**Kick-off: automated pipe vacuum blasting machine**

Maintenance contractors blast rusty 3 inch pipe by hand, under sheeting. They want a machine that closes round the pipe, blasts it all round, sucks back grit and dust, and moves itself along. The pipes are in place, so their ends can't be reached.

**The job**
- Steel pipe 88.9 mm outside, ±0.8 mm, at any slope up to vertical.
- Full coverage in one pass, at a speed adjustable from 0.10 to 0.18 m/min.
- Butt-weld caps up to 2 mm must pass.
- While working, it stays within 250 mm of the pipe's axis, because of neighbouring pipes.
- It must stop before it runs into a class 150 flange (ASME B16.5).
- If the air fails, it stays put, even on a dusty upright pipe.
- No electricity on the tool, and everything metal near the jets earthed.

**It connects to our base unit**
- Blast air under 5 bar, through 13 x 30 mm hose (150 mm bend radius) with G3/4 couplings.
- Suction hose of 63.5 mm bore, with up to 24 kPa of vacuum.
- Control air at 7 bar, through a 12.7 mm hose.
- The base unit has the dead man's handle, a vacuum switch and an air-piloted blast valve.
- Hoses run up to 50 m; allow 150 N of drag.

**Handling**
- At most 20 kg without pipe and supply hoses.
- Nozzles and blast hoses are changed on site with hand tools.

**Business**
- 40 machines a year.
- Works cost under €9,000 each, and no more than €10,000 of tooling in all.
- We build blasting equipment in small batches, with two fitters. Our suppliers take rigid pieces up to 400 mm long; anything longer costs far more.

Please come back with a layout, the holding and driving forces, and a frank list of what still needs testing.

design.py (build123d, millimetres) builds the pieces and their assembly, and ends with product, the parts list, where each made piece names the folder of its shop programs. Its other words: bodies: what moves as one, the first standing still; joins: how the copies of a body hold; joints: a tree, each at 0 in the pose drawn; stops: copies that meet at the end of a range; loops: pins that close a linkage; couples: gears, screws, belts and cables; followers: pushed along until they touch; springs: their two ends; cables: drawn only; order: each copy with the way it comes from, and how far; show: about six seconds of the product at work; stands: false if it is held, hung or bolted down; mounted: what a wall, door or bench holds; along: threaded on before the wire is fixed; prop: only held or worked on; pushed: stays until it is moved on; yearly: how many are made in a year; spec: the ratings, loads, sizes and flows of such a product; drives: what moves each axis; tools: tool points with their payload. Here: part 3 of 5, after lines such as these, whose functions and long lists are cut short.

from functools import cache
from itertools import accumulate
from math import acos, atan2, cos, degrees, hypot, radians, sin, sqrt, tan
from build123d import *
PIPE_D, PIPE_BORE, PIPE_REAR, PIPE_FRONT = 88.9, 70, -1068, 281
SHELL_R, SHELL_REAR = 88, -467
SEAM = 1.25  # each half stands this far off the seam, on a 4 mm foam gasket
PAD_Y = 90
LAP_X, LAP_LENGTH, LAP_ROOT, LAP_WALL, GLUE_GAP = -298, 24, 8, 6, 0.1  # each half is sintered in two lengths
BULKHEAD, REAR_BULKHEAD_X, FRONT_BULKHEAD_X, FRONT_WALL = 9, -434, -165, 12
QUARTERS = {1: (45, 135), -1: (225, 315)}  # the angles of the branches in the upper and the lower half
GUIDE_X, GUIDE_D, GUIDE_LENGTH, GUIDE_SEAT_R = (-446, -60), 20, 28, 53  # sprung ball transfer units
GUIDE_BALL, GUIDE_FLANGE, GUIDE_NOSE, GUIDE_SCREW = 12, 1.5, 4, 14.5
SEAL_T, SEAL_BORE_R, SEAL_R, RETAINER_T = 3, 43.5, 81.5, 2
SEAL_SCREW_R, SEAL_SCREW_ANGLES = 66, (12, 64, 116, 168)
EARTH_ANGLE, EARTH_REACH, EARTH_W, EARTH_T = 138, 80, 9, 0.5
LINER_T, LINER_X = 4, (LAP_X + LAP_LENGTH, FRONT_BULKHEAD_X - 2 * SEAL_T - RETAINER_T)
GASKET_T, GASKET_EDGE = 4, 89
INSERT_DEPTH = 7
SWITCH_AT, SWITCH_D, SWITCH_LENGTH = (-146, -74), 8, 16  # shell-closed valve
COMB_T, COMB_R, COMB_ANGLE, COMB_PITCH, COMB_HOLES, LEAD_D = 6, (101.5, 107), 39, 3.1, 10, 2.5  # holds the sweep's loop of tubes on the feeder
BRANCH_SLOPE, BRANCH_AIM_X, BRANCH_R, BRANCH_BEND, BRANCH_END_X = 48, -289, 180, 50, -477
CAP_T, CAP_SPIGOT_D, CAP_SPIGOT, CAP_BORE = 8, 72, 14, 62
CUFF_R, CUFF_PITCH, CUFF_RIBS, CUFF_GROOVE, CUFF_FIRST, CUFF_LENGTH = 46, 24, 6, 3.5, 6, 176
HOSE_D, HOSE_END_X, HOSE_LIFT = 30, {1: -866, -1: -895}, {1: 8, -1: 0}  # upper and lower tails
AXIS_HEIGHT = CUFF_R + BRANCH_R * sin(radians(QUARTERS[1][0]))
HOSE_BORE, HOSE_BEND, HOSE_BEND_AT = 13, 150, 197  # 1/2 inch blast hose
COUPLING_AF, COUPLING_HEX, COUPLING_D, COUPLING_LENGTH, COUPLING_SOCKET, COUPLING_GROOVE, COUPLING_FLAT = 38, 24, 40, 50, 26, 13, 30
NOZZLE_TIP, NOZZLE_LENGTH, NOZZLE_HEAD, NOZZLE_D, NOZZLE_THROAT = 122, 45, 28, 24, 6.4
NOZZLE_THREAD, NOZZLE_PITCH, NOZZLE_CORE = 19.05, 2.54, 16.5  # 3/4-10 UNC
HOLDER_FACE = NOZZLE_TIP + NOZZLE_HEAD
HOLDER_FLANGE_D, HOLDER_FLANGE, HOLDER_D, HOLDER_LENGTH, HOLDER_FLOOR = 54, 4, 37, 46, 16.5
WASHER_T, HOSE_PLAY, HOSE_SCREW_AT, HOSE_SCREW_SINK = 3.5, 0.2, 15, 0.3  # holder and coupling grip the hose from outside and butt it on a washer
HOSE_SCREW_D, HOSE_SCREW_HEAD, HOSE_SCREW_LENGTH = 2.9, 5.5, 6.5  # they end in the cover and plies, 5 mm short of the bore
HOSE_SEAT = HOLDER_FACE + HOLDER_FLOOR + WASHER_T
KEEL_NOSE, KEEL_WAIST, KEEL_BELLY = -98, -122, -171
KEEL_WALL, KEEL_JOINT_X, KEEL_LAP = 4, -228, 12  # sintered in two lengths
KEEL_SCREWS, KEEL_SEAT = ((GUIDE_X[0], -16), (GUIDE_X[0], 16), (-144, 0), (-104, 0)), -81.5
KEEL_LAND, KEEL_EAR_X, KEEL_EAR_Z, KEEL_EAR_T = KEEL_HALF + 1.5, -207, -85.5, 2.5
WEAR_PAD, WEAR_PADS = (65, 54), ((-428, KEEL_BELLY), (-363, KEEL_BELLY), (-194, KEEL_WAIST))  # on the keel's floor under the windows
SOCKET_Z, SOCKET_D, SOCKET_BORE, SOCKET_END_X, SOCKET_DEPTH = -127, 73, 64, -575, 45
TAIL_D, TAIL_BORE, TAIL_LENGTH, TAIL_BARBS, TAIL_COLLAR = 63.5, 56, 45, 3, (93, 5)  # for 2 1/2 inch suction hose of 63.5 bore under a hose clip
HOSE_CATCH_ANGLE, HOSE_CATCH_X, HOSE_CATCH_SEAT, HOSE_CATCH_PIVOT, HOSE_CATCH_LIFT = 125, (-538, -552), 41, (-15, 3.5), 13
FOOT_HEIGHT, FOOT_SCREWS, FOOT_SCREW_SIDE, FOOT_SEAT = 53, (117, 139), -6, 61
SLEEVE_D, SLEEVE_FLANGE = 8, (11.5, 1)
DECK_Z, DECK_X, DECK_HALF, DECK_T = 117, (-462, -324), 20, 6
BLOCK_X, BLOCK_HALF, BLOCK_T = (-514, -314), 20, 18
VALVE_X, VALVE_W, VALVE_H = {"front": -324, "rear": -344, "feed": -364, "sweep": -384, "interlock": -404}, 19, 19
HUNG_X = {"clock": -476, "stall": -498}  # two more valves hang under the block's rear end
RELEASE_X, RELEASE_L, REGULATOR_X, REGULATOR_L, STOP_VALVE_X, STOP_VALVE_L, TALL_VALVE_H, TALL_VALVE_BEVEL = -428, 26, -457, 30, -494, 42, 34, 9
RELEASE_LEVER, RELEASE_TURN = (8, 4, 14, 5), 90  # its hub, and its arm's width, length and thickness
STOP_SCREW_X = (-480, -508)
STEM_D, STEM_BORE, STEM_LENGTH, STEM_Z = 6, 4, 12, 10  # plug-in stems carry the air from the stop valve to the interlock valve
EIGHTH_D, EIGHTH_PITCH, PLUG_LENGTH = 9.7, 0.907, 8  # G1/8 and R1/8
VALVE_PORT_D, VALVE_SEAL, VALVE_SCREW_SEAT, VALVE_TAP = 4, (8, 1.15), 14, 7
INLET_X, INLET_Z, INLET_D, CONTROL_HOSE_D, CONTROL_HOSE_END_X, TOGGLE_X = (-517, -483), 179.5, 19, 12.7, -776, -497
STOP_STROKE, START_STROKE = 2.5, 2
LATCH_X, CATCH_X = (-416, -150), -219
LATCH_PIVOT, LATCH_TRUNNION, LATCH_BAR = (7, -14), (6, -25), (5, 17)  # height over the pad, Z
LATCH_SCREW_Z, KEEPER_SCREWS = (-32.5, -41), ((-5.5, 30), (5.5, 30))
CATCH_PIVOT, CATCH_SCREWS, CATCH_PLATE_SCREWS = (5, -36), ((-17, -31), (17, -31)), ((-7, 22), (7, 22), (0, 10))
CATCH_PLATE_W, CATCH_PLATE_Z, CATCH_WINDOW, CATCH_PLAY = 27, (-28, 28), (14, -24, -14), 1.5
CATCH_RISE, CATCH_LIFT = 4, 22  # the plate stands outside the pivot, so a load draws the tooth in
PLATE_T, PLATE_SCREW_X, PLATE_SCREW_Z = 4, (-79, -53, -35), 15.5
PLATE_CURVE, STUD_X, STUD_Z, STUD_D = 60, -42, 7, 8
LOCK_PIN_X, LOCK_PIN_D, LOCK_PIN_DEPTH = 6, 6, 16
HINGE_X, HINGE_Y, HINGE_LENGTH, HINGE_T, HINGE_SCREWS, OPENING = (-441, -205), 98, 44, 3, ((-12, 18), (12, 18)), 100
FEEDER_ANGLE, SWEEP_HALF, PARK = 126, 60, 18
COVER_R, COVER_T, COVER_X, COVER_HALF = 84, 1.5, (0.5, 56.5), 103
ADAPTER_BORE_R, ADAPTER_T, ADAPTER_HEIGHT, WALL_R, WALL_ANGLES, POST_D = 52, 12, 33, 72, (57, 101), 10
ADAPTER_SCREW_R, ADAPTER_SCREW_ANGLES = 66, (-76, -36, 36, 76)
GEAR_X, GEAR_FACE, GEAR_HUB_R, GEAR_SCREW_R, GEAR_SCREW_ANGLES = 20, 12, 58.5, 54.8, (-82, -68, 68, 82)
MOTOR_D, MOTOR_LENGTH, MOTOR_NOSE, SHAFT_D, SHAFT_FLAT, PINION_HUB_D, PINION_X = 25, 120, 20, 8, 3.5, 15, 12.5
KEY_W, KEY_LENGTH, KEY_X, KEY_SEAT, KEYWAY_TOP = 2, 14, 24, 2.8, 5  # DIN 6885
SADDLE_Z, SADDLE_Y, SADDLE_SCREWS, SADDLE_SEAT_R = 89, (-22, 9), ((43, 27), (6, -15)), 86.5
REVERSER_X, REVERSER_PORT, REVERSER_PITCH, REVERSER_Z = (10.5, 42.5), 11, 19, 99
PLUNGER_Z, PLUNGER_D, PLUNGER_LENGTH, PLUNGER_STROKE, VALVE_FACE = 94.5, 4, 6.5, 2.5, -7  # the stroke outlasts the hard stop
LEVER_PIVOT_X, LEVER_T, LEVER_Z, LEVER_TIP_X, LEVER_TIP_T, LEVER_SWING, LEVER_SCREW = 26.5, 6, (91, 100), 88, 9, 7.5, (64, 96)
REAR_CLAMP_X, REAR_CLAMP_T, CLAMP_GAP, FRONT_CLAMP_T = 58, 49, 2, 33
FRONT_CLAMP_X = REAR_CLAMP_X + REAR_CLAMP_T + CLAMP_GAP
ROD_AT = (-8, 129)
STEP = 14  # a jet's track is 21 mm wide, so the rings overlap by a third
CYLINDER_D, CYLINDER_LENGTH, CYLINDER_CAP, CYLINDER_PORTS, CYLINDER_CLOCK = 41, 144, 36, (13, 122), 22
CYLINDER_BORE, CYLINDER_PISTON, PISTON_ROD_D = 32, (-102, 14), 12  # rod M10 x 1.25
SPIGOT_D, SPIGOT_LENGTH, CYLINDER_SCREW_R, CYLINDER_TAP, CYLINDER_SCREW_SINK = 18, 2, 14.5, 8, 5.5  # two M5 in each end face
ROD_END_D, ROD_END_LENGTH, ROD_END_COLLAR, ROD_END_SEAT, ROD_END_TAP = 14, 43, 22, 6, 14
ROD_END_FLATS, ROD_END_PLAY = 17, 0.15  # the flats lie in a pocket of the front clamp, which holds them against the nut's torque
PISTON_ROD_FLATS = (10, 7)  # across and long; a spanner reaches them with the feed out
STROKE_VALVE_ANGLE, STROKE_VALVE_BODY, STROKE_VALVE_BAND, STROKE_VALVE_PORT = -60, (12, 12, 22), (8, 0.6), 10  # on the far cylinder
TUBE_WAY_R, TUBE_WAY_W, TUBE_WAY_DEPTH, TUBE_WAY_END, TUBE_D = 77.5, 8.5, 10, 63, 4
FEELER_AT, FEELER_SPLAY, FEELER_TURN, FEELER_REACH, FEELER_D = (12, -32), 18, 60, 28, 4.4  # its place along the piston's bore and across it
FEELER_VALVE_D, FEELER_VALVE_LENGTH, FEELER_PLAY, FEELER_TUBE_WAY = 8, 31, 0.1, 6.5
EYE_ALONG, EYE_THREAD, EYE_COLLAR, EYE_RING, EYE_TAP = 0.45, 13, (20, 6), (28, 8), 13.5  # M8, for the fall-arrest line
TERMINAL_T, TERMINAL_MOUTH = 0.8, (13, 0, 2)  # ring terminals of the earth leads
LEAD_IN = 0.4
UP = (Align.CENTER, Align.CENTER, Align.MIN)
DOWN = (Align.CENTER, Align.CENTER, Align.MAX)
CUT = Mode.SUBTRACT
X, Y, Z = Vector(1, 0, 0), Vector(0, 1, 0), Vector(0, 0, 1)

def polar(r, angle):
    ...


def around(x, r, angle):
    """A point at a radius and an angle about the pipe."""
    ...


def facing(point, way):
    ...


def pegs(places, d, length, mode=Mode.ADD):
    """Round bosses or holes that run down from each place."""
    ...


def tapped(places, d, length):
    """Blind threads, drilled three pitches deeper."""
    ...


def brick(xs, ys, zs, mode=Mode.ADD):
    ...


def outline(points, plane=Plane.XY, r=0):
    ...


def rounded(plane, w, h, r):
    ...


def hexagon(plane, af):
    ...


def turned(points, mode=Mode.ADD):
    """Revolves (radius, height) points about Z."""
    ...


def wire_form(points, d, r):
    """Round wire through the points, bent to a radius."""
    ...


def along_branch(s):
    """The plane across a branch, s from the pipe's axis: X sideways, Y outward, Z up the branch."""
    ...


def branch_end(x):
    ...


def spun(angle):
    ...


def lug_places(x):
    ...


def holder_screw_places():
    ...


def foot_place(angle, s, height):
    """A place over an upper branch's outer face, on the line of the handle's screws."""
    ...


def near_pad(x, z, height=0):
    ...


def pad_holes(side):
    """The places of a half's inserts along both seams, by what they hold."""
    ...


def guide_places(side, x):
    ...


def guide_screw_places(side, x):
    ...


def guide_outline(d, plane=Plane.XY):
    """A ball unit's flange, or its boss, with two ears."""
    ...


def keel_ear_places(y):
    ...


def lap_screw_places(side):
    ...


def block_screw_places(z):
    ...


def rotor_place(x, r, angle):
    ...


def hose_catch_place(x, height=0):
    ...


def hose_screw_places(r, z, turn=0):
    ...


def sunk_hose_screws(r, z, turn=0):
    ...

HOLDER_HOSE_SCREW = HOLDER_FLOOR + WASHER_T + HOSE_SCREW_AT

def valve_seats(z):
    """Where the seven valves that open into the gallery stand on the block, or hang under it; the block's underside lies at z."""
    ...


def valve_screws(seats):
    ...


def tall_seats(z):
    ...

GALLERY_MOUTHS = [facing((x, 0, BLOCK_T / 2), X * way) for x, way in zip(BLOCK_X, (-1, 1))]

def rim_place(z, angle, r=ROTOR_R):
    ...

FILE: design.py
@cache
def make_rod_end():
    """Screws onto a piston rod, and holds the front clamp between its collar and an M14 nut; the clamp keys its flats."""
    r, collar = ROD_END_D / 2, ROD_END_COLLAR / 2
    with BuildPart() as part:
        turned([(0, 0), (collar - LEAD_IN, 0), (collar, LEAD_IN), (collar, ROD_END_SEAT), (r, ROD_END_SEAT), (r, ROD_END_LENGTH - 1.5), (r - 1.5, ROD_END_LENGTH), (0, ROD_END_LENGTH)])
        for way in (1, -1):
            brick((-collar, collar), (way * ROD_END_FLATS / 2, way * ROD_END_COLLAR), (0, ROD_END_SEAT), CUT)
        tapped([facing((0, 0, 0), -Z)], 10, ROD_END_TAP)
    return part.part


def cylinder_place(side):
    return STATOR * Pos(ROD_AT[0], side * ROD_AT[1], REAR_CLAMP_X) * Rot(0, 0, -side * CYLINDER_CLOCK)


def cylinder_screw_places(z):
    return [facing((way * CYLINDER_SCREW_R, 0, z), -Z if z else Z) for way in (1, -1)]


COMB_X = REAR_CLAMP_X - CYLINDER_LENGTH


def comb_hole(k, x):
    return around(x, COMB_R[k % 2], COMB_ANGLE + COMB_PITCH * (k // 2))

def make_tube_comb():
    """On the far cylinder's end it grips the sweep's loop, above the reach of the keel; built in the tool's frame."""
    screws = [cylinder_place(-1) * p for p in cylinder_screw_places(-CYLINDER_LENGTH - COMB_T)]
    with BuildPart() as part:
        with BuildSketch(Plane.YZ.offset(COMB_X - COMB_T)):
            for point, r in [(p.position, 5.5) for p in screws] + [(comb_hole(k, 0), 4) for k in (0, 1, COMB_HOLES - 2, COMB_HOLES - 1)]:
                with Locations((point.Y, point.Z)):
                    Circle(r)
            make_hull()
        extrude(amount=COMB_T)
        pegs(screws, 5.5, COMB_T, CUT)
        for k in range(COMB_HOLES):
            pegs([facing(comb_hole(k, COMB_X), X)], TUBE_D if k else LEAD_D, COMB_T, CUT)
    return part.part


# ---------------------------------------------------------------- bought parts

def hex_socket(af, top, depth):
    extrude(hexagon(Plane.XY.offset(top), af), -depth, mode=CUT)


def shank(d, length):
    return [(0, -length), (d * 0.38, -length), (d / 2, -length + d * 0.12)]


@cache
def cap_screw(d, length):
    """ISO 4762."""
    head = {3: 5.5, 4: 7, 5: 8.5, 6: 10}[d] / 2
    with BuildPart() as part:
        turned([*shank(d, length), (d / 2, 0), (head, 0), (head, d * 0.9), (head - d * 0.1, d), (0, d)])
        hex_socket(d - 1 if d > 3 else 2.5, d, d * 0.55)
    return part.part


@cache
def button_screw(d, length):
    """ISO 7380."""
    with BuildPart() as part:
        turned([*shank(d, length), (d / 2, 0), (d * 0.95, 0), (d * 0.95, d * 0.08), (d * 0.86, d * 0.22), (d * 0.39, d * 0.55), (0, d * 0.55)])
        hex_socket(d * 0.62, d * 0.55, d * 0.33)
    return part.part


@cache
def flat_screw(d, length):
    """ISO 10642."""
    with BuildPart() as part:
        turned([*shank(d, length), (d / 2, -d * 0.62), (d * 1.12, 0), (0, 0)])
        hex_socket(d * 0.62, 0, d * 0.44)
    return part.part


@cache
def tapping_screw(d, length):
    with BuildPart() as part:
        turned([(0, -length), (d * 0.1, -length), (d / 2, -length + d * 0.8), (d / 2, 0), (d * 0.95, 0), (d * 0.95, d * 0.48), (d * 0.63, d * 0.83), (0, d * 0.83)])
        for turn in (0, 90):
            with Locations(Pos(0, 0, d * 0.83) * Rot(0, 0, turn)):
                Box(d * 0.9, d * 0.2, d * 0.44, align=DOWN, mode=CUT)
    return part.part


@cache
def make_hose_screw():
    """ISO 7050, with the flat end."""
    d, head = HOSE_SCREW_D, HOSE_SCREW_HEAD / 2
    with BuildPart() as part:
        turned([*shank(d, HOSE_SCREW_LENGTH), (d / 2, d / 2 - head), (head, 0), (0, 0)])
        for turn in (0, 90):
            with Locations(Rot(0, 0, turn)):
                Box(d * 0.9, d * 0.2, d * 0.44, align=DOWN, mode=CUT)
    return part.part


@cache
def set_screw(d, length):
    """ISO 4026, and a pipe plug."""
    with BuildPart() as part:
        turned([*shank(d, length), (d / 2, 0), (0, 0)])
        hex_socket(d / 2, 0, d * 0.39)
    return part.part


@cache
def nut(d, af, height):
    with BuildPart() as part:
        extrude(hexagon(Plane.XY, af), height)
        turned([(d / 2, 0), (af / 2, 0), (af * 0.6, af * 0.07), (af * 0.6, height - af * 0.07), (af / 2, height), (d / 2, height)], Mode.INTERSECT)
    return part.part


@cache
def tube(bore, d, z0, z1):
    with BuildPart() as part:
        turned([(bore / 2, z0), (d / 2, z0), (d / 2, z1), (bore / 2, z1)])
    return part.part


@cache
def dowel(d, length):
    """ISO 2338, or ISO 8734 where it is hardened."""
    with BuildPart() as part:
        turned([(0, 0), (d * 0.4, 0), (d / 2, d * 0.1), (d / 2, length - d * 0.1), (d * 0.4, length), (0, length)])
    return part.part


@cache
def make_sleeve():
    """Takes a handle screw's preload, so that the plastic doesn't creep."""
    top, (d, t) = FOOT_SEAT - FOOT_HEIGHT, SLEEVE_FLANGE
    with BuildPart() as part:
        turned([(3.15, 0), (SLEEVE_D / 2, 0), (SLEEVE_D / 2, top), (d / 2, top), (d / 2, top + t), (3.15, top + t)])
    return part.part


@cache
def o_ring(bore, cord):
    with BuildPart() as part:
        Torus((bore + cord) / 2, cord / 2)
    return part.part


@cache
def make_nozzle():
    """Boron carbide venturi in a jacket; Z as on its holder."""
    rear, r = NOZZLE_LENGTH - NOZZLE_HEAD, NOZZLE_D / 2
    with BuildPart() as part:
        turned([(4.5, -NOZZLE_HEAD), (r - 3, -NOZZLE_HEAD), (r, -NOZZLE_HEAD + 8), (r, 0), (NOZZLE_THREAD / 2, 0), (NOZZLE_THREAD / 2, rear - 1), (NOZZLE_THREAD / 2 - 1, rear),
                (HOSE_BORE / 2, rear), (NOZZLE_THROAT / 2, 2), (NOZZLE_THROAT / 2, -4)])
    return part.part


def hose_end(side):
    return facing((HOSE_END_X[side], BRANCH_R + HOSE_LIFT[side], 0), (HOSE_END_X[side] - HOSE_TAIL_X, HOSE_LIFT[side], 0))


HOSE_TAIL_X = BRANCH_END_X - CAP_T - CUFF_LENGTH - 20
# The hose's wide bend swings out past the cuff's axis, and comes back to it by this angle
HOSE_RETURN = degrees(acos(1 - (along_branch(HOSE_BEND_AT).origin.Y + HOSE_BEND * (1 - cos(radians(BRANCH_SLOPE))) - BRANCH_R) / (2 * HOSE_BEND)))


def hose_screws(side):
    """Those in the holder, and those in the coupling."""
    return ([along_branch(HOLDER_FACE).location * p for p in hose_screw_places(HOLDER_D / 2 - HOSE_SCREW_SINK, HOLDER_HOSE_SCREW)],
            [hose_end(side) * p for p in hose_screw_places(COUPLING_AF / 2 - HOSE_SCREW_SINK, -HOSE_SCREW_AT, COUPLING_FLAT)])


@cache
def blast_hose(side):
    lift, end = HOSE_LIFT[side], HOSE_END_X[side]
    with BuildLine() as line:
        run = Line(along_branch(HOSE_SEAT).origin, along_branch(HOSE_BEND_AT).origin)
        knee = JernArc(run @ 1, run % 1, HOSE_BEND, BRANCH_SLOPE + HOSE_RETURN)
        back = JernArc(knee @ 1, knee % 1, HOSE_BEND, -HOSE_RETURN)
        if lift:
            FilletPolyline(back @ 1, (HOSE_TAIL_X, BRANCH_R), (end, BRANCH_R + lift), radius=3 * HOSE_BEND)
        else:
            Line(back @ 1, (end, BRANCH_R))
    with BuildPart() as part:
        with BuildSketch(along_branch(HOSE_SEAT)):
            Circle(HOSE_D / 2)
            Circle(HOSE_BORE / 2, mode=CUT)
        sweep(path=line.wire())
        pegs([place for places in hose_screws(side) for place in places], 2.2, HOSE_SCREW_LENGTH, CUT)
    return part.part


@cache
def make_coupling():
    """Screwed to the hose, which ends at Z = 0 on its washer; the far end has a G3/4 socket."""
    end, r, socket, groove = COUPLING_LENGTH - COUPLING_SOCKET, COUPLING_D / 2, (HOSE_D + HOSE_PLAY) / 2, COUPLING_GROOVE
    with BuildPart() as part:
        add(Pos(0, 0, -COUPLING_SOCKET) * nut(2 * socket, COUPLING_AF, COUPLING_HEX))
        turned([(socket, -3), (r - 2, -3), (r - 2, 6), (r, 8), (r, groove - 1), (r - 1, groove), (r, groove + 1), (r, end - 3), (r - 3, end), (13.2, end), (13.2, WASHER_T), (socket, WASHER_T)])
        sunk_hose_screws(COUPLING_AF / 2, -HOSE_SCREW_AT, COUPLING_FLAT)
    return part.part


@cache
def make_ball_unit():
    """Z = 0 is its seat. The ball stands at its outer stop, just off this pipe, and gives 4 mm to a weld or to scale."""
    r, crown = GUIDE_D / 2, GUIDE_SEAT_R - PIPE_D / 2 - 0.05
    with BuildPart() as part:
        turned([(0, -GUIDE_LENGTH), (r - 0.5, -GUIDE_LENGTH), (r, 0.5 - GUIDE_LENGTH), (r, GUIDE_FLANGE), (r - 3, GUIDE_NOSE), (0, GUIDE_NOSE)])
        extrude(guide_outline(GUIDE_D + 3), GUIDE_FLANGE)
        pegs([Pos(0, way * GUIDE_SCREW, GUIDE_FLANGE) for way in (1, -1)], 3.2, GUIDE_FLANGE, CUT)
        with Locations((0, 0, crown - GUIDE_BALL / 2)):
            Sphere(GUIDE_BALL / 2)
    return part.part


def over_pad(x, point):
    """Seam hardware is built with its pad on Y = 0, and stands toward -Y."""
    return Vector(x, -point[0], point[1])


def cross_pin(point, half, d, mode=Mode.ADD):
    pegs([facing(over_pad(half, point), X)], d, 2 * half, mode)


def screw_holes(points, t):
    pegs([facing((x, -t, z), -Y) for x, z in points], 4.3, t, CUT)


@cache
def make_latch_base():
    with BuildPart() as part:
        brick((-12.5, 12.5), (0, -2), (-46, -9))
        for way in (1, -1):
            extrude(outline([(0, -9), (-9, -9), (-11.5, -12), (-11.5, -17), (-5, -24), (-5, -42), (0, -46)], Plane.YZ.offset(way * 10.5)), 2, dir=X * way)
        cross_pin(LATCH_PIVOT, 13, 3.6, CUT)
        screw_holes([(0, z) for z in LATCH_SCREW_Z], 2)
    return part.part


@cache
def make_latch_lever():
    with BuildPart() as part:
        half = [(8, -LATCH_PIVOT[0], LATCH_PIVOT[1]), (8, -LATCH_TRUNNION[0], LATCH_TRUNNION[1]), (8, -6, -42), (8, -12, -55.5)]
        add(wire_form([*half, *[(-x, y, z) for x, y, z in half[::-1]]], 3.4, 5))
        for way in (1, -1):
            pegs([facing(over_pad(way * 10.4, LATCH_PIVOT), X * way)], 6.5, 4.4)
            pegs([facing(over_pad(way * 13, LATCH_PIVOT), X * way)], 3.5, 4)
            pegs([facing(over_pad(way * 10, LATCH_TRUNNION), X * way)], 8, 6.9)
        cross_pin(LATCH_TRUNNION, 8, 3)
    return part.part


@cache
def make_latch_loop():
    lean = lambda x, z: (x, -LATCH_TRUNNION[0] + (LATCH_TRUNNION[0] - LATCH_BAR[0]) * (z - LATCH_TRUNNION[1]) / (LATCH_BAR[1] - LATCH_TRUNNION[1]), z)
    with BuildPart() as part:
        add(wire_form([lean(1.8, -1), lean(16, LATCH_BAR[1]), lean(-16, LATCH_BAR[1]), lean(-1.8, -1)], 3, 4))
        pegs([facing(lean(0, 1), Vector(lean(0, 1)) - lean(0, -20))], 4, 1 - LATCH_TRUNNION[1])
        pegs([facing(lean(0, 1.5), Vector(lean(0, 1)) - lean(0, -20))], 6, 6)
        cross_pin(LATCH_TRUNNION, 3, 6.6)
        cross_pin(LATCH_TRUNNION, 3, 3.1, CUT)
    return part.part


@cache
def make_keeper():
    seat = LATCH_BAR[1] - 1.5
    with BuildPart() as part:
        extrude(rounded(Plane.XZ.shift_origin((0, 0, 29)), 23, 13, 3), 2)
        extrude(outline([(0, 24), (-2, 24), (-2, seat), (-6.5, seat), (-8.5, seat + 1), (-9.5, seat - 0.5), (-7, seat - 2.5), (0, seat - 2.5)], Plane.YZ), 6, both=True)
        screw_holes(KEEPER_SCREWS, 2)
    return part.part


def make_catch_base():
    with BuildPart() as part:
        extrude(rounded(Plane.XZ.shift_origin((0, 0, -31)), 43, 16, 3), 2)
        brick((-CATCH_PLATE_W / 2 - 0.3, CATCH_PLATE_W / 2 + 0.3), (0, -2), (CATCH_PLATE_Z[0] - 0.5, 0), CUT)
        brick((-10.4, 10.4), (-2, -9), (CATCH_PIVOT[1] - 3, CATCH_PIVOT[1] + 4))
        cross_pin(CATCH_PIVOT, 13, 3)
        screw_holes(CATCH_SCREWS, 2)
    return part.part


def make_catch_lever():
    """Pressing its tail lifts its tooth out of the catch plate's window. Ramp and cheeks end well outside the plate, whose edge the hinge's arc brings them under."""
    tooth, tip, nose = CATCH_WINDOW[1] + CATCH_PLAY, -CATCH_RISE - 0.5, -CATCH_RISE - PLATE_T - 2.5
    with BuildPart() as part:
        extrude(outline([(nose, -11), (-18, -11), (-18, -44), (-13, -64), (-16, -76), (-14, -77), (-8, -62), (-6, -44), (-2.6, -37), (-2.6, -34), (nose + 1.5, -29.5)], Plane.YZ), 12, both=True)
        extrude(outline([(0, -13), (-16, -13), (-16, -44), (-11, -64), (0, -64)], Plane.YZ), 10.5, both=True, mode=CUT)
        extrude(outline([(tip, tooth), (tip, tooth + 0.4), (nose, -11), (-17, -11), (-17, tooth)], Plane.YZ), 6, both=True)
        cross_pin(CATCH_PIVOT, 13, 3.1, CUT)
    return part.part


@cache
def hinge_leaf(side):
    """The upper leaf carries the pin and the outer knuckles; the pad lies on Y = 0."""
    out, half, third = HINGE_Y - PAD_Y, HINGE_LENGTH / 2, HINGE_LENGTH / 6
    knuckles = [(-half, -third - 0.1), (third + 0.1, half)] if side > 0 else [(-third, third)]
    with BuildPart() as part:
        brick((-half, half), (0, HINGE_T), (side * 6.5, side * 27))
        for x0, x1 in knuckles:
            pegs([facing((x1, out, 0), X)], 10, x1 - x0)
            extrude(outline([(0, side * 9), (0, side * 5), (out - 3, 0), (out + 1, side * 3), (HINGE_T, side * 9)], Plane.YZ.offset(x0)), x1 - x0, dir=X)
        pegs([facing((half, out, 0), X)], *((5, HINGE_LENGTH) if side > 0 else (5.08, HINGE_LENGTH, CUT)))
        pegs([facing((x, HINGE_T, side * z), Y) for x, z in HINGE_SCREWS], 4.3, HINGE_T, CUT)
    return part.part


def make_lock_pin():
    with BuildPart() as part:
        r, tip = LOCK_PIN_D / 2 - 0.03, -COVER_T - LOCK_PIN_DEPTH
        turned([(0, tip), (r - 0.6, tip), (r, tip + 0.6), (r, 0), (5.8, 0), (5.8, 11), (3.5, 11), (3.5, 13), (4.4, 14), (4.4, 16), (3.6, 17), (0, 17)])
    return part.part


HOSE_CATCH_PIN = facing((HOSE_CATCH_PIVOT[0], 8, HOSE_CATCH_PIVOT[1]), Y)


def hose_catch_screws(height):
    return [Pos(x - sum(HOSE_CATCH_X) / 2, 0, height) for x in HOSE_CATCH_X]


def make_hose_catch():
    x = HOSE_CATCH_PIVOT[0]
    with BuildPart() as part:
        brick((x - 3, 11), (-6.4, 6.4), (0, 2))
        brick((x - 3, x + 3), (-6.4, 6.4), (0, 6.5))
        pegs([HOSE_CATCH_PIN], 2.5, 16)
        pegs(hose_catch_screws(2), 3.2, 2, CUT)
    return part.part


def make_hose_catch_lever():
    """Its tooth drops behind the tail's collar, in line with the pivot."""
    x, tooth = HOSE_CATCH_PIVOT[0], SOCKET_END_X - TAIL_COLLAR[1] - 0.4 - sum(HOSE_CATCH_X) / 2
    with BuildPart() as part:
        extrude(outline([(12, 10), (tooth - 10, 10), (tooth - 10, 7), (x - 9, 6.2), (x - 2, 0.8), (x + 2, 0.8), (12, 8)], Plane.XZ), 8, both=True)
        brick((tooth - 10, 12), (-6.5, 6.5), (0, 8.5), CUT)
        extrude(outline([(tooth, 9), (tooth, 1.5), (tooth - 0.5, 1.5), (tooth - 10, 7), (tooth - 10, 9)], Plane.XZ), 4, both=True)
        pegs([HOSE_CATCH_PIN], 2.6, 16, CUT)
        pegs(hose_catch_screws(10), 7, 2, CUT)
    return part.part


@cache
def make_cylinder():
    """Z = 0 is its front face; the ports that are used face +X, in line with the screws. Both ends of the step are stopped inside it."""
    r, rear, (back, piston) = CYLINDER_D / 2, CYLINDER_CAP, CYLINDER_PISTON
    with BuildPart() as part:
        turned([(0, -CYLINDER_LENGTH), (r - 2, -CYLINDER_LENGTH), (r, -CYLINDER_LENGTH + 2), (r, rear - CYLINDER_LENGTH - 0.5), (r - 0.5, rear - CYLINDER_LENGTH), (r, rear - CYLINDER_LENGTH + 0.5), (r, 0),
                (SPIGOT_D / 2 - 0.03, 0), (SPIGOT_D / 2 - 0.03, SPIGOT_LENGTH - 0.5), (SPIGOT_D / 2 - 0.5, SPIGOT_LENGTH), (0, SPIGOT_LENGTH)])
        pegs([Pos(0, 0, back + piston + STEP)], CYLINDER_BORE, piston + STEP, CUT)
        pegs([Pos(0, 0, SPIGOT_LENGTH)], PISTON_ROD_D + 0.06, SPIGOT_LENGTH - back, CUT)
        pegs(cylinder_screw_places(0) + cylinder_screw_places(-CYLINDER_LENGTH), 5, CYLINDER_TAP, CUT)
        for angle in (0, 90, 270):
            ports = [rim_place(-z, angle, r - 1.5) for z in CYLINDER_PORTS]
            with Locations(*ports):
                Box(18, 18, 2, align=UP, mode=CUT)
            pegs(ports, *((EIGHTH_D, 6) if angle == 0 else (7, 2)), CUT)
    return part.part


@cache
def make_piston_rod():
    (back, piston), end = CYLINDER_PISTON, FRONT_CLAMP_X - REAR_CLAMP_X
    r, rod = CYLINDER_BORE / 2 - 0.04, PISTON_ROD_D / 2
    with BuildPart() as part:
        turned([(0, back), (r, back), (r, back + piston), (rod, back + piston), (rod, end), (5, end), (5, end + ROD_END_TAP - 2), (0, end + ROD_END_TAP - 2)])
        for way in (1, -1):
            brick((-rod, rod), (way * PISTON_ROD_FLATS[0] / 2, way * rod), (end - PISTON_ROD_FLATS[1], end), CUT)
    return part.part


STROKE_VALVE_OUTLET = facing(((CYLINDER_D + STROKE_VALVE_BODY[0]) / 2, STROKE_VALVE_PORT, 0), Y)


def make_stroke_valve():
    """On a band round the cylinder; the piston's magnet opens it over the middle half of the step, and it is shut at both ends."""
    r, (height, width, length), (band, t) = CYLINDER_D / 2, STROKE_VALVE_BODY, STROKE_VALVE_BAND
    with BuildPart() as part:
        Cylinder(r + t, band)
        brick((r - 1, r + height), (-width / 2, width / 2), (-length / 2, length / 2))
        Cylinder(r, length, mode=CUT)
        pegs([STROKE_VALVE_OUTLET], 8, STROKE_VALVE_PORT)
        pegs([STROKE_VALVE_OUTLET], TUBE_D, 8, CUT)
    return part.part


THROTTLE_OUTLET = (24, 0, 13)


@cache
def make_throttle():
    """A banjo on G1/8 that limits the pressure going in and the flow coming out; its tube leaves along +X."""
    with BuildPart() as part:
        turned([(0, -5), (EIGHTH_D / 2, -5), (EIGHTH_D / 2, 0), (6, 0), (6, 7), (7, 8), (7, 22), (5.5, 23), (5.5, 27), (3, 29), (0, 29)])
        extrude(hexagon(Plane.XY, 14), 4)
        outlet = facing(THROTTLE_OUTLET, X)
        pegs([outlet], 7, THROTTLE_OUTLET[0])
        pegs([outlet], 9.5, 9)
        pegs([outlet], TUBE_D, 8, CUT)
        brick((-0.5, 0.5), (-4, 4), (27.5, 29), CUT)
    return part.part


@cache
def make_exhaust_throttle():
    """A needle valve with a silencer on M5."""
    with BuildPart() as part:
        turned([(0, -4), (2.5, -4), (2.5, 0), (3.3, 0), (3.3, 9), (1.5, 9), (1.5, 12), (3.3, 12), (3.3, 15), (0, 15)])
        extrude(hexagon(Plane.XY, 7), 3)
    return part.part


ELBOW_OUTLET, TEE_HEIGHT = (13, 0, 4.5), 16


@cache
def push_in(tee):
    """A swivel push-in fitting on M5, with an outlet along +X; the tee has a second one on top. A hexagon key from above screws it in while the outlet stands still."""
    outlet, top = facing(ELBOW_OUTLET, X), TEE_HEIGHT if tee else 2 * ELBOW_OUTLET[2]
    with BuildPart() as part:
        turned([(0, -4), (2.5, -4), (2.5, 0), (4, 0), (4, top), (0, top)])
        pegs([outlet], 7.5, ELBOW_OUTLET[0])
        pegs([outlet, *[Pos(0, 0, top)] * tee], TUBE_D, 7, CUT)
        pegs([outlet], 2.4, ELBOW_OUTLET[0] + 1.5, CUT)
        pegs([facing((0, 0, -4), -Z)], 2, 4 + top - 3, CUT)
        hex_socket(2.5, top, 9.5 if tee else 2.5)
    return part.part


def make_motor():
    with BuildPart() as part:
        r = MOTOR_D / 2
        turned([(0, -MOTOR_LENGTH), (r - 1, -MOTOR_LENGTH), (r, -MOTOR_LENGTH + 1), (r, 0), (MOTOR_NOSE / 2, 0), (MOTOR_NOSE / 2, ADAPTER_T - 1), (0, ADAPTER_T - 1)])
        pegs([Pos(0, 0, ADAPTER_T)], SHAFT_D + 0.04, ADAPTER_T + 20, CUT)
        pegs([Pos(0, 0, -14)], 14.2, 6.2, CUT)
        ports = [facing((0, y, -MOTOR_LENGTH - 8), -Z) for y in (-5, 5)]
        pegs(ports, 8, 8)
        pegs(ports, TUBE_D, 7, CUT)
    return part.part


def make_motor_shaft():
    end, r = GEAR_X + GEAR_FACE, SHAFT_D / 2 - 0.01
    with BuildPart() as part:
        turned([(0, -20.1), (7, -20.1), (7, -14.1), (r, -14.1), (r, end - 0.5), (r - 0.5, end), (0, end)])
        brick((-SHAFT_D, -SHAFT_FLAT), (-SHAFT_D, SHAFT_D), (PINION_X, GEAR_X), CUT)
        add(make_key(), mode=CUT)
    return part.part


@cache
def make_key():
    with BuildPart() as part:
        with BuildSketch(Plane((KEY_SEAT, 0, KEY_X), x_dir=Z, z_dir=X)):
            SlotOverall(KEY_LENGTH, KEY_W)
        extrude(amount=KEY_W)
    return part.part


VALVE_COLLAR, PORT_COLLAR, PORT_X, LOW_PORT, HIGH_PORT, NEAR = 1.5, 5, 5, 5, 14, -1


def side_port(x, z, side=1):
    return facing((x, side * (BLOCK_HALF + PORT_COLLAR), z), Y * side)


def top_port(x, y):
    return Pos(x, y, VALVE_H + VALVE_COLLAR)


LOW_PORTS, HIGH_PORTS, NEAR_PORTS = ([side_port(x, z, side) for x in (-PORT_X, PORT_X)] for z, side in ((LOW_PORT, 1), (HIGH_PORT, 1), (LOW_PORT, NEAR)))
VALVE_KINDS = {"front": "Delay valve", "rear": "Delay valve", "feed": "Feed valve", "sweep": "Sweep valve", "interlock": "Interlock valve",
               "clock": "Clock valve", "stall": "Stall valve", "release": "Release valve"}
# The push-in ports of each kind, by what they lead to
VALVE_PORTS = {
    "Delay valve": {"clamp": LOW_PORTS[0], "exhaust": NEAR_PORTS[0], "pilot": NEAR_PORTS[1], "pilot through": top_port(0, -7), "feed": top_port(0, 7)},
    "Feed valve": {"far pull": LOW_PORTS[0], "near pull": LOW_PORTS[1], "far push": HIGH_PORTS[0], "near push": HIGH_PORTS[1], "pull pilot": top_port(-4.5, 7), "push pilot": top_port(4.5, 0)},
    "Sweep valve": {"motor 1": LOW_PORTS[0], "motor 2": LOW_PORTS[1], "pilot 1": top_port(-4.5, -7), "pilot 2": top_port(4.5, -7)},
    "Interlock valve": {"far feeler": LOW_PORTS[0], "near feeler": LOW_PORTS[1], "stall": HIGH_PORTS[0], "shell": HIGH_PORTS[1], "blast": top_port(-4.5, 7), "enable": top_port(4.5, 7)},
    "Clock valve": {"rear": NEAR_PORTS[0], "front": NEAR_PORTS[1], "reverser 1": HIGH_PORTS[0], "reverser 2": HIGH_PORTS[1]},
    "Stall valve": {"trip": LOW_PORTS[0], "reset": HIGH_PORTS[1]},
    "Release valve": {"front": NEAR_PORTS[0], "rear": NEAR_PORTS[1]},
}
BUTTON_BOSS, LEVER_BOSS = (facing((x, -BLOCK_HALF - VALVE_COLLAR, z), -Y) for x, z in ((-PORT_X, HIGH_PORT), (0, HIGH_PORT + 1)))
EXHAUSTS = [facing((x, -BLOCK_HALF, LOW_PORT), -Y) for x in (-4.5, 4.5)]


def valve_body(length, height, screws, stems=()):
    """Stems names the ends that have a socket, -1 the rear one."""
    extrude(rounded(Plane.XY, length, 2 * BLOCK_HALF, 1.5), height)
    for way in (1, -1) if height > VALVE_H else ():
        extrude(outline([(way * BLOCK_HALF, height), (way * (BLOCK_HALF - TALL_VALVE_BEVEL), height), (way * BLOCK_HALF, height - 1.5 * TALL_VALVE_BEVEL)], Plane.YZ), length, both=True, mode=CUT)
    holes = valve_screws([Pos(x, 0, height) for x in screws])
    pegs(holes, 3.3, height, CUT)
    pegs(holes, 6, height - VALVE_SCREW_SEAT, CUT)
    for way in stems:
        pegs([facing((way * length / 2, 0, STEM_Z), X * way)], STEM_D, STEM_LENGTH / 2, CUT)


def push_in_ports(kind):
    for port in VALVE_PORTS[kind].values():
        pegs([port], *((6.5, VALVE_COLLAR) if port.position.Z > VALVE_H else (8, PORT_COLLAR + 1)))
        pegs([port], TUBE_D, 5, CUT)


@cache
def pilot_valve(kind):
    """It opens into the gallery in the middle of its underside. The start button and the stall valve's timing screw face the near side."""
    with BuildPart() as part:
        valve_body(VALVE_W, VALVE_H, [0], [-1] if kind == "Interlock valve" else [])
        push_in_ports(kind)
        pegs([facing((0, 0, 0), -Z)], VALVE_PORT_D, 6, CUT)
        if kind == "Sweep valve":
            pegs(EXHAUSTS, 5, 5, CUT)
        if kind in ("Interlock valve", "Stall valve"):
            pegs([BUTTON_BOSS], 6.5, VALVE_COLLAR)
        if kind == "Interlock valve":
            pegs([BUTTON_BOSS], 3.06, 3 + START_STROKE, CUT)
    return part.part


def make_release_valve():
    """Lever up, it feeds the interlock valve. Lever back, it vents that and opens both clamps through the delay valves' exhausts."""
    with BuildPart() as part:
        valve_body(RELEASE_L, TALL_VALVE_H, [0], [-1, 1])
        push_in_ports("Release valve")
        pegs([LEVER_BOSS], RELEASE_LEVER[0], VALVE_COLLAR)
        pegs([LEVER_BOSS], 4.06, 4, CUT)
    return part.part


def make_release_lever():
    """It is pulled out of its detent to be turned, so a knock doesn't open the clamps; Z runs along its spindle and its arm along X."""
    hub, width, length, t = RELEASE_LEVER
    with BuildPart() as part:
        with BuildSketch():
            Circle(hub / 2)
            with Locations((length / 2, 0)):
                SlotCenterToCenter(length, width)
        extrude(amount=t)
        chamfer(part.faces().sort_by(Axis.Z)[-1].edges(), LEAD_IN)
        Cylinder(2, 4, align=DOWN)
    return part.part


def make_start_button():
    with BuildPart() as part:
        turned([(0, -3), (1.5, -3), (1.5, START_STROKE), (4, START_STROKE), (4, START_STROKE + 2), (3, START_STROKE + 3), (0, START_STROKE + 3)])
    return part.part


def make_regulator():
    with BuildPart() as part:
        valve_body(REGULATOR_L, TALL_VALVE_H, [0], [-1, 1])
        pegs([facing((0, BLOCK_HALF + 12, STEM_Z), Y)], 18, 12)
    return part.part


def make_stop_valve():
    """Shuts off and vents the control air; its G1/4 banjo inlet takes the control hose."""
    z, (rear, front) = INLET_Z - DECK_Z - BLOCK_T, (x - STOP_VALVE_X for x in INLET_X)
    with BuildPart() as part:
        valve_body(STOP_VALVE_L, TALL_VALVE_H, [x - STOP_VALVE_X for x in STOP_SCREW_X], [1])
        pegs([Pos(-4, 0, z)], 16, z - TALL_VALVE_H)
        pegs([facing((front, 0, z), X)], INLET_D, front - rear)
        pegs([facing((rear, 0, z), -X)], CONTROL_HOSE_D, 16, CUT)
        pegs([facing((0, BLOCK_HALF + 5, 10), Y)], 8, 6)
        pegs([Pos(TOGGLE_X - STOP_VALVE_X, 0, z + INLET_D / 2)], 3.06, 3 + STOP_STROKE, CUT)
    return part.part


def make_stop_button():
    with BuildPart() as part:
        turned([(0, -3), (1.5, -3), (1.5, STOP_STROKE), (2.2, 9), (1.5, 10.5), (0, 10.5)])
    return part.part


@cache
def make_reverser():
    """A plunger valve with two push-in ports; Z = 0 lies on the saddle, and the plunger faces +Y."""
    z, half = REVERSER_Z - SADDLE_Z, REVERSER_PITCH / 2
    with BuildPart() as part:
        brick((-half - 1, half + 1), (-21, VALVE_FACE), (0, 2))
        brick((-half - 1, half + 1), (VALVE_FACE - 6, VALVE_FACE), (0, z - 1))
        ports = [facing((x, -21, z), -Y) for x in (-half, half)]
        pegs(ports, REVERSER_PORT, 21 + VALVE_FACE - 1)
        for x in (-half, half):
            brick((x - 1, x + 1), (-21, -9), (0, z - 4))
        pegs([facing((0, VALVE_FACE, PLUNGER_Z - SADDLE_Z), Y)], PLUNGER_D + 0.06, PLUNGER_LENGTH + VALVE_FACE + LEVER_T / 2 + PLUNGER_STROKE, CUT)
        pegs(ports, 6.5, 2, CUT)
        pegs(ports, TUBE_D, 9, CUT)
        pegs([Pos(0, -16, 2)], 3.2, 2, CUT)
    return part.part


@cache
def make_plunger():
    with BuildPart() as part:
        turned([(0, -PLUNGER_LENGTH), (PLUNGER_D / 2, -PLUNGER_LENGTH), (PLUNGER_D / 2, -0.4), (PLUNGER_D / 4, 0), (0, 0)])
    return part.part


@cache
def shoulder_screw(length, thread):
    """A 5 mm shoulder on M4."""
    with BuildPart() as part:
        turned([*shank(4, thread), (2, 0), (2.5, 0), (2.5, length), (4, length), (4, length + 3), (0, length + 3)])
        hex_socket(2.5, length + 3, 2)
    return part.part


@cache
def make_eye_bolt():
    """Takes the fall-arrest line; its ring stands in line with the pipe."""
    (collar, t), (ring, wire) = EYE_COLLAR, EYE_RING
    with BuildPart() as part:
        turned([*shank(8, EYE_THREAD), (4, 0), (collar / 2, 0), (collar / 2, t), (0, t)])
        with Locations(Pos(0, 0, (ring + wire) / 2 + 0.5) * Rot(0, 90, 0)):
            Torus(ring / 2, wire / 2)
    return part.part


FEELER_PORT = facing((0, 0, -FEELER_VALVE_LENGTH), -Z)


@cache
def make_feeler_valve():
    """A cartridge, flush with the face at Z = 0; its tube comes from behind, through the rear clamp."""
    r, length = FEELER_VALVE_D / 2, FEELER_VALVE_LENGTH
    with BuildPart() as part:
        turned([(0, -length), (r - LEAD_IN, -length), (r, LEAD_IN - length), (r, 0), (0, 0)])
        pegs([FEELER_PORT], TUBE_D, 10, CUT)
    return part.part


@cache
def make_feeler():
    r, lean = FEELER_D / 2, Rot(0, FEELER_SPLAY, 0)
    with BuildPart() as part:
        pegs([lean * Pos(0, 0, FEELER_REACH)], FEELER_D, FEELER_REACH + r)
        fillet(part.edges().sort_by(Axis.Z)[-1], r / 2)
        split(bisect_by=Plane.XY)
    return part.part


@cache
def make_ring_terminal():
    barrel = facing(TERMINAL_MOUTH, X)
    with BuildPart() as part:
        Cylinder(3.8, TERMINAL_T, align=UP)
        brick((0, 7), (-1.5, 1.5), (0, TERMINAL_T))
        pegs([barrel], 3.9, 7)
        pegs([barrel], LEAD_D, 6, CUT)
        Cylinder(2.15, TERMINAL_T, align=UP, mode=CUT)
    return part.part


def make_shell_switch():
    """A cartridge valve whose plunger the lower half holds in."""
    with BuildPart() as part:
        turned([(0, -SEAM), (1.5, -SEAM), (1.5, SEAM), (SWITCH_D / 2, SEAM), (SWITCH_D / 2, SWITCH_LENGTH), (TUBE_D / 2, SWITCH_LENGTH), (TUBE_D / 2, 10), (0, 10)])
    return part.part


# ---------------------------------------------------------------- where each copy stands, in the order of assembly

TOOL = Pos(0, 0, AXIS_HEIGHT)
ROTOR, STATOR = (Location(Plane((0, 0, 0), x_dir=around(0, 1, angle), z_dir=X)) for angle in (90, FEEDER_ANGLE))
CLAMPS = {"rear": STATOR * Pos(0, 0, REAR_CLAMP_X + REAR_CLAMP_T) * Rot(180, 0, 0), "front": STATOR * Pos(0, 0, FRONT_CLAMP_X)}
HALVES = {1: "upper half", -1: "lower half"}
HERE = [Location()]

AT, BODIES, JOINS = {}, {"pipe": []}, []


def world(point):
    return [round(v, 3) for v in (TOOL * Pos(point)).position]


def listed(way):
    return [round(v, 5) for v in Vector(way)]


def on(place, point):
    return (place * Pos(point)).position


def axis_of(place):
    return Plane(place).z_dir


def fit(name, body, places, to=None, join=None):
    """Stands copies of a piece on a body, joined to another copy if one is named, and gives their names."""
    first = len(AT.setdefault(name, [])) + 1
    AT[name] += [TOOL * place for place in places]
    copies = [f"{name}-{first + k}" for k in range(len(places))]
    BODIES.setdefault(body, []).extend(copies)
    JOINS.extend([copy, to, join] for copy in copies if to)
    return copies


def put(copies, way=None, travel=0):
    return [{"put": copies, "from": listed(way), "travel": travel} if way is not None else {"put": copies}]


def drive_in(name, body, places, travel, to=None, join=None, way=1):
    """Fits screws, pins or inserts along their own axes, one step for each direction."""
    steps = {}
    for copy, place in zip(fit(name, body, places, to, join), places):
        steps.setdefault(tuple(round(v, 4) + 0 for v in axis_of(place) * way), []).append(copy)
    return [step for direction, copies in steps.items() for step in put(copies, direction, travel)]


def group(name, steps, way=None, travel=0):
    return [{"group": name, "steps": steps}, *put([f"@{name}"], way, travel)]


def raised(places, height):
    return [place * Pos(0, 0, height) for place in places]


def seal_face(side, x, way):
    return Location(Plane((x, 0, 0), x_dir=Y * way * side, z_dir=X * way))


def retainer_terminal(side):
    """Under the wiper's screw beside the hinges."""
    angle = SEAL_SCREW_ANGLES[-1 if side > 0 else 0]
    return seal_face(side, SHELL_REAR, -1) * Rot(0, 0, angle) * Pos(SEAL_SCREW_R, 0, SEAL_T + RETAINER_T)


def seal_steps(side, x, way, layers=1):
    """A grit seal, or at the front, where the jets point, two with their slits staggered."""
    body, face, stack = HALVES[side], seal_face(side, x, way), layers * SEAL_T
    seals = [face, face * Pos(0, 0, stack) * Rot(0, 180, 0)][:layers]
    screws = [face * Pos(*polar(SEAL_SCREW_R, a), stack + RETAINER_T) for a in SEAL_SCREW_ANGLES]
    steps = [step for copy in fit("Grit seal", body, seals) + fit("Seal retainer", body, raised([face], stack)) for step in put([copy], Z * -side, 100)]
    return steps + drive_in(f"Tapping screw 3.5x{10 + stack}", body, screws, 18)


def wiper_steps(side):
    body, face, terminal = HALVES[side], seal_face(side, SHELL_REAR, -1), retainer_terminal(side)
    screws = [face * Pos(*polar(SEAL_SCREW_R, a), SEAL_T + RETAINER_T) for a in SEAL_SCREW_ANGLES[::side][:-1]]
    steps = drive_in("Wiper", body, [face], 20) + drive_in("Wiper retainer", body, raised([face], SEAL_T), 20) + drive_in("Ring terminal", body, [terminal], 10)
    return steps + drive_in("Tapping screw 3.5x13", body, screws + raised([terminal], TERMINAL_T), 15)


def shell_steps(side, name, x0, x1, guide_x):
    """A shell section with its inserts and ball units."""
    body, (shell,) = HALVES[side], fit(name, HALVES[side], HERE)
    inserts = [p for places in pad_holes(side).values() for p in places if x0 < p.position.X < x1]
    steps = put([shell]) + drive_in("Insert M4", body, inserts, 10, shell, "press") + drive_in("Ball unit", body, guide_places(side, guide_x), GUIDE_LENGTH + 2)
    return steps + drive_in("Tapping screw 2.9x9.5", body, raised(guide_screw_places(side, guide_x), GUIDE_FLANGE), 12)


def branch_steps(side, angle):
    """The hose is screwed into its holder on the bench and threaded in from the chamber; it comes out the same way once its coupling is unscrewed."""
    body, turn, (in_holder, in_coupling) = HALVES[side], spun(angle), hose_screws(side)
    seat, end, tail = turn * along_branch(HOLDER_FACE).location, turn * branch_end(BRANCH_END_X).location, turn * hose_end(side)
    holder = put(fit("Nozzle holder", body, [seat])) + drive_in("Nozzle washer", body, raised([seat], HOLDER_FLOOR), 35) + drive_in("Hose screw", body, [turn * p for p in in_holder], 12)
    # Hose and holder go in together, the hose leading; the order lists the hose after its holder
    steps = group(f"holder {angle}", holder, -axis_of(seat), HOLDER_FACE - 40) + [{"put": fit("Upper blast hose" if side > 0 else "Lower blast hose", body, [turn]), "in_place": "threaded"}]
    steps += drive_in("Tapping screw 3.5x13", body, [turn * p for p in holder_screw_places()], 15) + put(fit("Nozzle", body, [seat]), -axis_of(seat), HOLDER_FACE - 40)
    (cap,) = fit("Branch cap", body, [end])
    steps += put([cap], -X, 20) + drive_in("Tapping screw 4.2x16", body, [turn * p for p in lug_places(BRANCH_END_X - CAP_T + 3.5)], 20)
    steps += put(fit("Cuff", body, raised([end], CAP_T), cap, "press"), -X, 30)
    socket = put(fit("Coupling", body, [tail])) + drive_in("Nozzle washer", body, [tail], 35, way=-1)
    return steps + group(f"coupling {angle}", socket, axis_of(tail), 40) + drive_in("Hose screw", body, [turn * p for p in in_coupling], 12)


def half_steps(side):
    body, title, lined = HALVES[side], "Upper" if side > 0 else "Lower", [spun(90 - 90 * side)]
    rear, front = f"{title} manifold-1", f"{title} barrel-1"
    steps = shell_steps(side, f"{title} manifold", SHELL_REAR, LAP_X, GUIDE_X[0]) + seal_steps(side, REAR_BULKHEAD_X + BULKHEAD, 1)
    steps += [step for angle in QUARTERS[side] for step in branch_steps(side, angle)]
    steps += group(front, shell_steps(side, f"{title} barrel", LAP_X, 0, GUIDE_X[1]) + seal_steps(side, FRONT_BULKHEAD_X, -1, 2), X, 40)
    JOINS.append([front, rear, "glue"])
    steps += drive_in("Tapping screw 2.9x9.5", body, lap_screw_places(side), 15)
    for name, shell in ((f"{title} blast liner", rear), (f"{title} liner", front), ("Lap liner", rear)):
        steps += put(fit(name, body, lined, shell, "glue"), Z * -side, 90)
    return steps + wiper_steps(side)


def pad_screws(side, what, name, height):
    return drive_in(name, HALVES[side], raised(pad_holes(side)[what], height), 15)


def on_near_pad(x):
    return Pos(x, -PAD_Y, 0)


def seam_plate(x=0, height=0):
    return Location(Plane((x, -PAD_Y - height, 0), x_dir=X, z_dir=-Y))


VALVE_AT = {**valve_seats(DECK_Z), "release": Pos(RELEASE_X, 0, DECK_Z + BLOCK_T)}
START_BUTTON, LEVER_HUB = VALVE_AT["interlock"] * BUTTON_BOSS, Location(Plane((VALVE_AT["release"] * LEVER_BOSS).position, x_dir=Z, z_dir=-Y))
HOSE_CATCH, SOCKET = hose_catch_place(sum(HOSE_CATCH_X) / 2), facing((SOCKET_END_X, 0, SOCKET_Z), -X)


def sealed_valves(valves):
    """Valves of the block, each over its O-ring."""
    seats = [VALVE_AT[valve] for valve in valves]
    copies = [fit(VALVE_KINDS[valve], HALVES[1], [VALVE_AT[valve]])[0] for valve in valves]
    return drive_in("Port seal", HALVES[1], raised(seats, 0.75 - VALVE_SEAL[1]), 10), copies


def valve_steps():
    """The hung valves are screwed to the block on the bench; the four that the stems join are plugged together there, and go on as one."""
    body, top = HALVES[1], DECK_Z + BLOCK_T
    screwed = lambda seats, travel: drive_in("Cap screw M3x20", body, raised(valve_screws(seats), VALVE_SCREW_SEAT), travel)
    block = put(fit("Valve block", body, [Pos(0, 0, DECK_Z)])) + drive_in("Gallery plug", body, [Pos(0, 0, DECK_Z) * mouth for mouth in GALLERY_MOUTHS], 15)
    seals, hung = sealed_valves(HUNG_X)
    block += seals + put(hung, -Z, 10) + screwed([VALVE_AT[valve] for valve in HUNG_X], 25)
    steps = group("valve block", block, Z, 80) + drive_in("Cap screw M4x20", body, block_screw_places(top - 5), 25)
    seals, (*row, interlock) = sealed_valves(VALVE_X)
    steps += seals + put(row, Z, 60) + drive_in("Exhaust throttle", body, [VALVE_AT["sweep"] * p for p in EXHAUSTS], 10)
    units = ([interlock, *fit("Start button", "start button", [START_BUTTON])],
             fit("Release valve", body, [VALVE_AT["release"]]) + fit("Release lever", "release lever", [LEVER_HUB]),
             fit("Regulator", body, [Pos(REGULATOR_X, 0, top)]),
             fit("Stop valve", body, [Pos(STOP_VALVE_X, 0, top)]) + fit("Stop button", "stop button", [Pos(TOGGLE_X, 0, INLET_Z + INLET_D / 2)]))
    rear_ends = (VALVE_X["interlock"] - VALVE_W / 2, RELEASE_X - RELEASE_L / 2, REGULATOR_X - REGULATOR_L / 2)
    chain = put(units[0])
    for ahead, unit, x in zip(units, units[1:], rear_ends):
        chain += drive_in("Stem", body, [facing((x + STEM_LENGTH / 2, 0, top + STEM_Z), -X)], STEM_LENGTH, ahead[0], "press") + put(unit, -X, STEM_LENGTH)
    return steps + group("supply valves", chain, Z, 60) + screwed([*[VALVE_AT[valve] for valve in VALVE_X], *tall_seats(DECK_Z)], 45)


def upper_steps():
    body = HALVES[1]
    steps = half_steps(1)
    for place in (Pos(0, 0, SEAM - GASKET_T), Pos(0, 0, SEAM) * spun(180)):
        (gasket,) = fit("Gasket", body, [place], "Upper manifold-1", "glue")
        JOINS.append([gasket, "Upper barrel-1", "glue"])
        steps += put([gasket], -Z, 10)
    finger = Location(Plane(around(SHELL_REAR - SEAL_T - RETAINER_T, SEAL_SCREW_R, EARTH_ANGLE), x_dir=-around(0, 1, EARTH_ANGLE), z_dir=-X))
    steps += put(fit("Earth finger", body, [finger]), -X, 20) + drive_in("Tapping screw 3.5x13", body, raised([finger], EARTH_T), 15)
    steps += put(fit("Shell switch", body, [Pos(*SWITCH_AT)], "Upper barrel-1", "glue"), -Z, 20)
    steps += drive_in("Insert M5", body, [rotor_place(0, ADAPTER_SCREW_R, a) for a in ADAPTER_SCREW_ANGLES], 12, "Upper barrel-1", "press")
    steps += drive_in("Dowel 8x16", body, [near_pad(STUD_X, STUD_Z, -INSERT_DEPTH)], 20, "Upper barrel-1", "glue")
    steps += put(fit("Stud plate", body, [seam_plate()]), -Y, 20) + pad_screws(1, "plate", "Countersunk screw M4x10", PLATE_T)
    steps += put(fit("Keeper", body, [on_near_pad(x) for x in LATCH_X]), -Y, 20) + pad_screws(1, "latch", "Button screw M4x8", 2)
    steps += drive_in("Insert M4", body, block_screw_places(DECK_Z), 10, "Upper manifold-1", "press")
    feet = [foot_place(a, s, FOOT_HEIGHT) for a in QUARTERS[1] for s in FOOT_SCREWS]
    steps += drive_in("Insert M6", body, feet, 15, "Upper manifold-1", "press")
    steps += valve_steps()
    steps += put(fit("Control hose", body, [facing((INLET_X[0], 0, INLET_Z), -X)], "Stop valve-1", "press"), -X, 25)
    steps += put(fit("Handle", body, HERE), X + Z, 90) + drive_in("Sleeve", body, feet, 30)
    return steps + drive_in("Cap screw M6x16", body, raised(feet, FOOT_SEAT - FOOT_HEIGHT + SLEEVE_FLANGE[1]), 30)


def lower_steps():
    body = HALVES[-1]
    steps = half_steps(-1)
    pads = fit("Wear pad", body, [Pos(x, 0, z + KEEL_WALL) for x, z in WEAR_PADS])
    JOINS.extend([pad, keel, "glue"] for pad, keel in zip(pads, ("Rear keel-1", "Rear keel-1", "Front keel-1")))
    lift = SOCKET_Z - KEEL_BELLY - KEEL_WALL - LINER_T / 2
    duct = put(fit("Rear keel", body, HERE)) + [{"put": [pad], "path": [[0, 0, lift], [-260, 0, 0]]} for pad in pads[:2]]
    duct += group("front keel", put(fit("Front keel", body, HERE, "Rear keel-1", "glue")) + [{"put": pads[2:], "path": [[0, 0, 3], [-80, 0, 0]]}], X, 15)
    duct += drive_in("Suction tail", "suction tail", [SOCKET], SOCKET_DEPTH + 5)
    duct += put(fit("Hose catch", body, [HOSE_CATCH]) + fit("Hose catch lever", "hose catch lever", [HOSE_CATCH]), axis_of(HOSE_CATCH), 20)
    duct += drive_in("Tapping screw 2.9x9.5", body, [hose_catch_place(x, 2) for x in HOSE_CATCH_X], 15)
    steps += group("keel", duct, -Z, 120) + drive_in("Tapping screw 4.2x16", body, [Pos(x, y, KEEL_SEAT) for x, y in KEEL_SCREWS], 20)
    steps += drive_in("Tapping screw 2.9x9.5", body, keel_ear_places(KEEL_LAND + 0.2 + KEEL_EAR_T), 15)
    return steps + put(fit("Hook plate", body, [seam_plate()]), -Y, 20) + pad_screws(-1, "plate", "Countersunk screw M4x10", PLATE_T)


def seam_steps():
    steps = []
    for k, x in enumerate(LATCH_X, 1):
        parts = [fit(name, body, [on_near_pad(x)])[0] for name, body in (("Latch base", HALVES[-1]), ("Latch lever", f"latch lever {k}"), ("Latch loop", f"latch loop {k}"))]
        steps.append({"put": parts, "path": [[0, 0, 3], [0, -30, 0]]})
    steps += pad_screws(-1, "latch", "Button screw M4x8", 2)
    steps += put(fit("Catch plate", HALVES[1], [seam_plate(CATCH_X, CATCH_RISE)]), -Y, 20) + pad_screws(1, "catch", "Countersunk screw M4x10", PLATE_T)
    steps += put(fit("Catch base", HALVES[-1], [on_near_pad(CATCH_X)]) + fit("Catch lever", "catch lever", [on_near_pad(CATCH_X)]), -Y, 30) + pad_screws(-1, "catch", "Button screw M4x8", 2)
    for x in HINGE_X:
        steps += put(fit("Upper hinge leaf", HALVES[1], [Pos(x, PAD_Y, 0)]) + fit("Lower hinge leaf", HALVES[-1], [Pos(x, PAD_Y, 0)]), Y, 30)
    return steps + pad_screws(1, "hinge", "Button screw M4x8", HINGE_T) + pad_screws(-1, "hinge", "Button screw M4x8", HINGE_T)
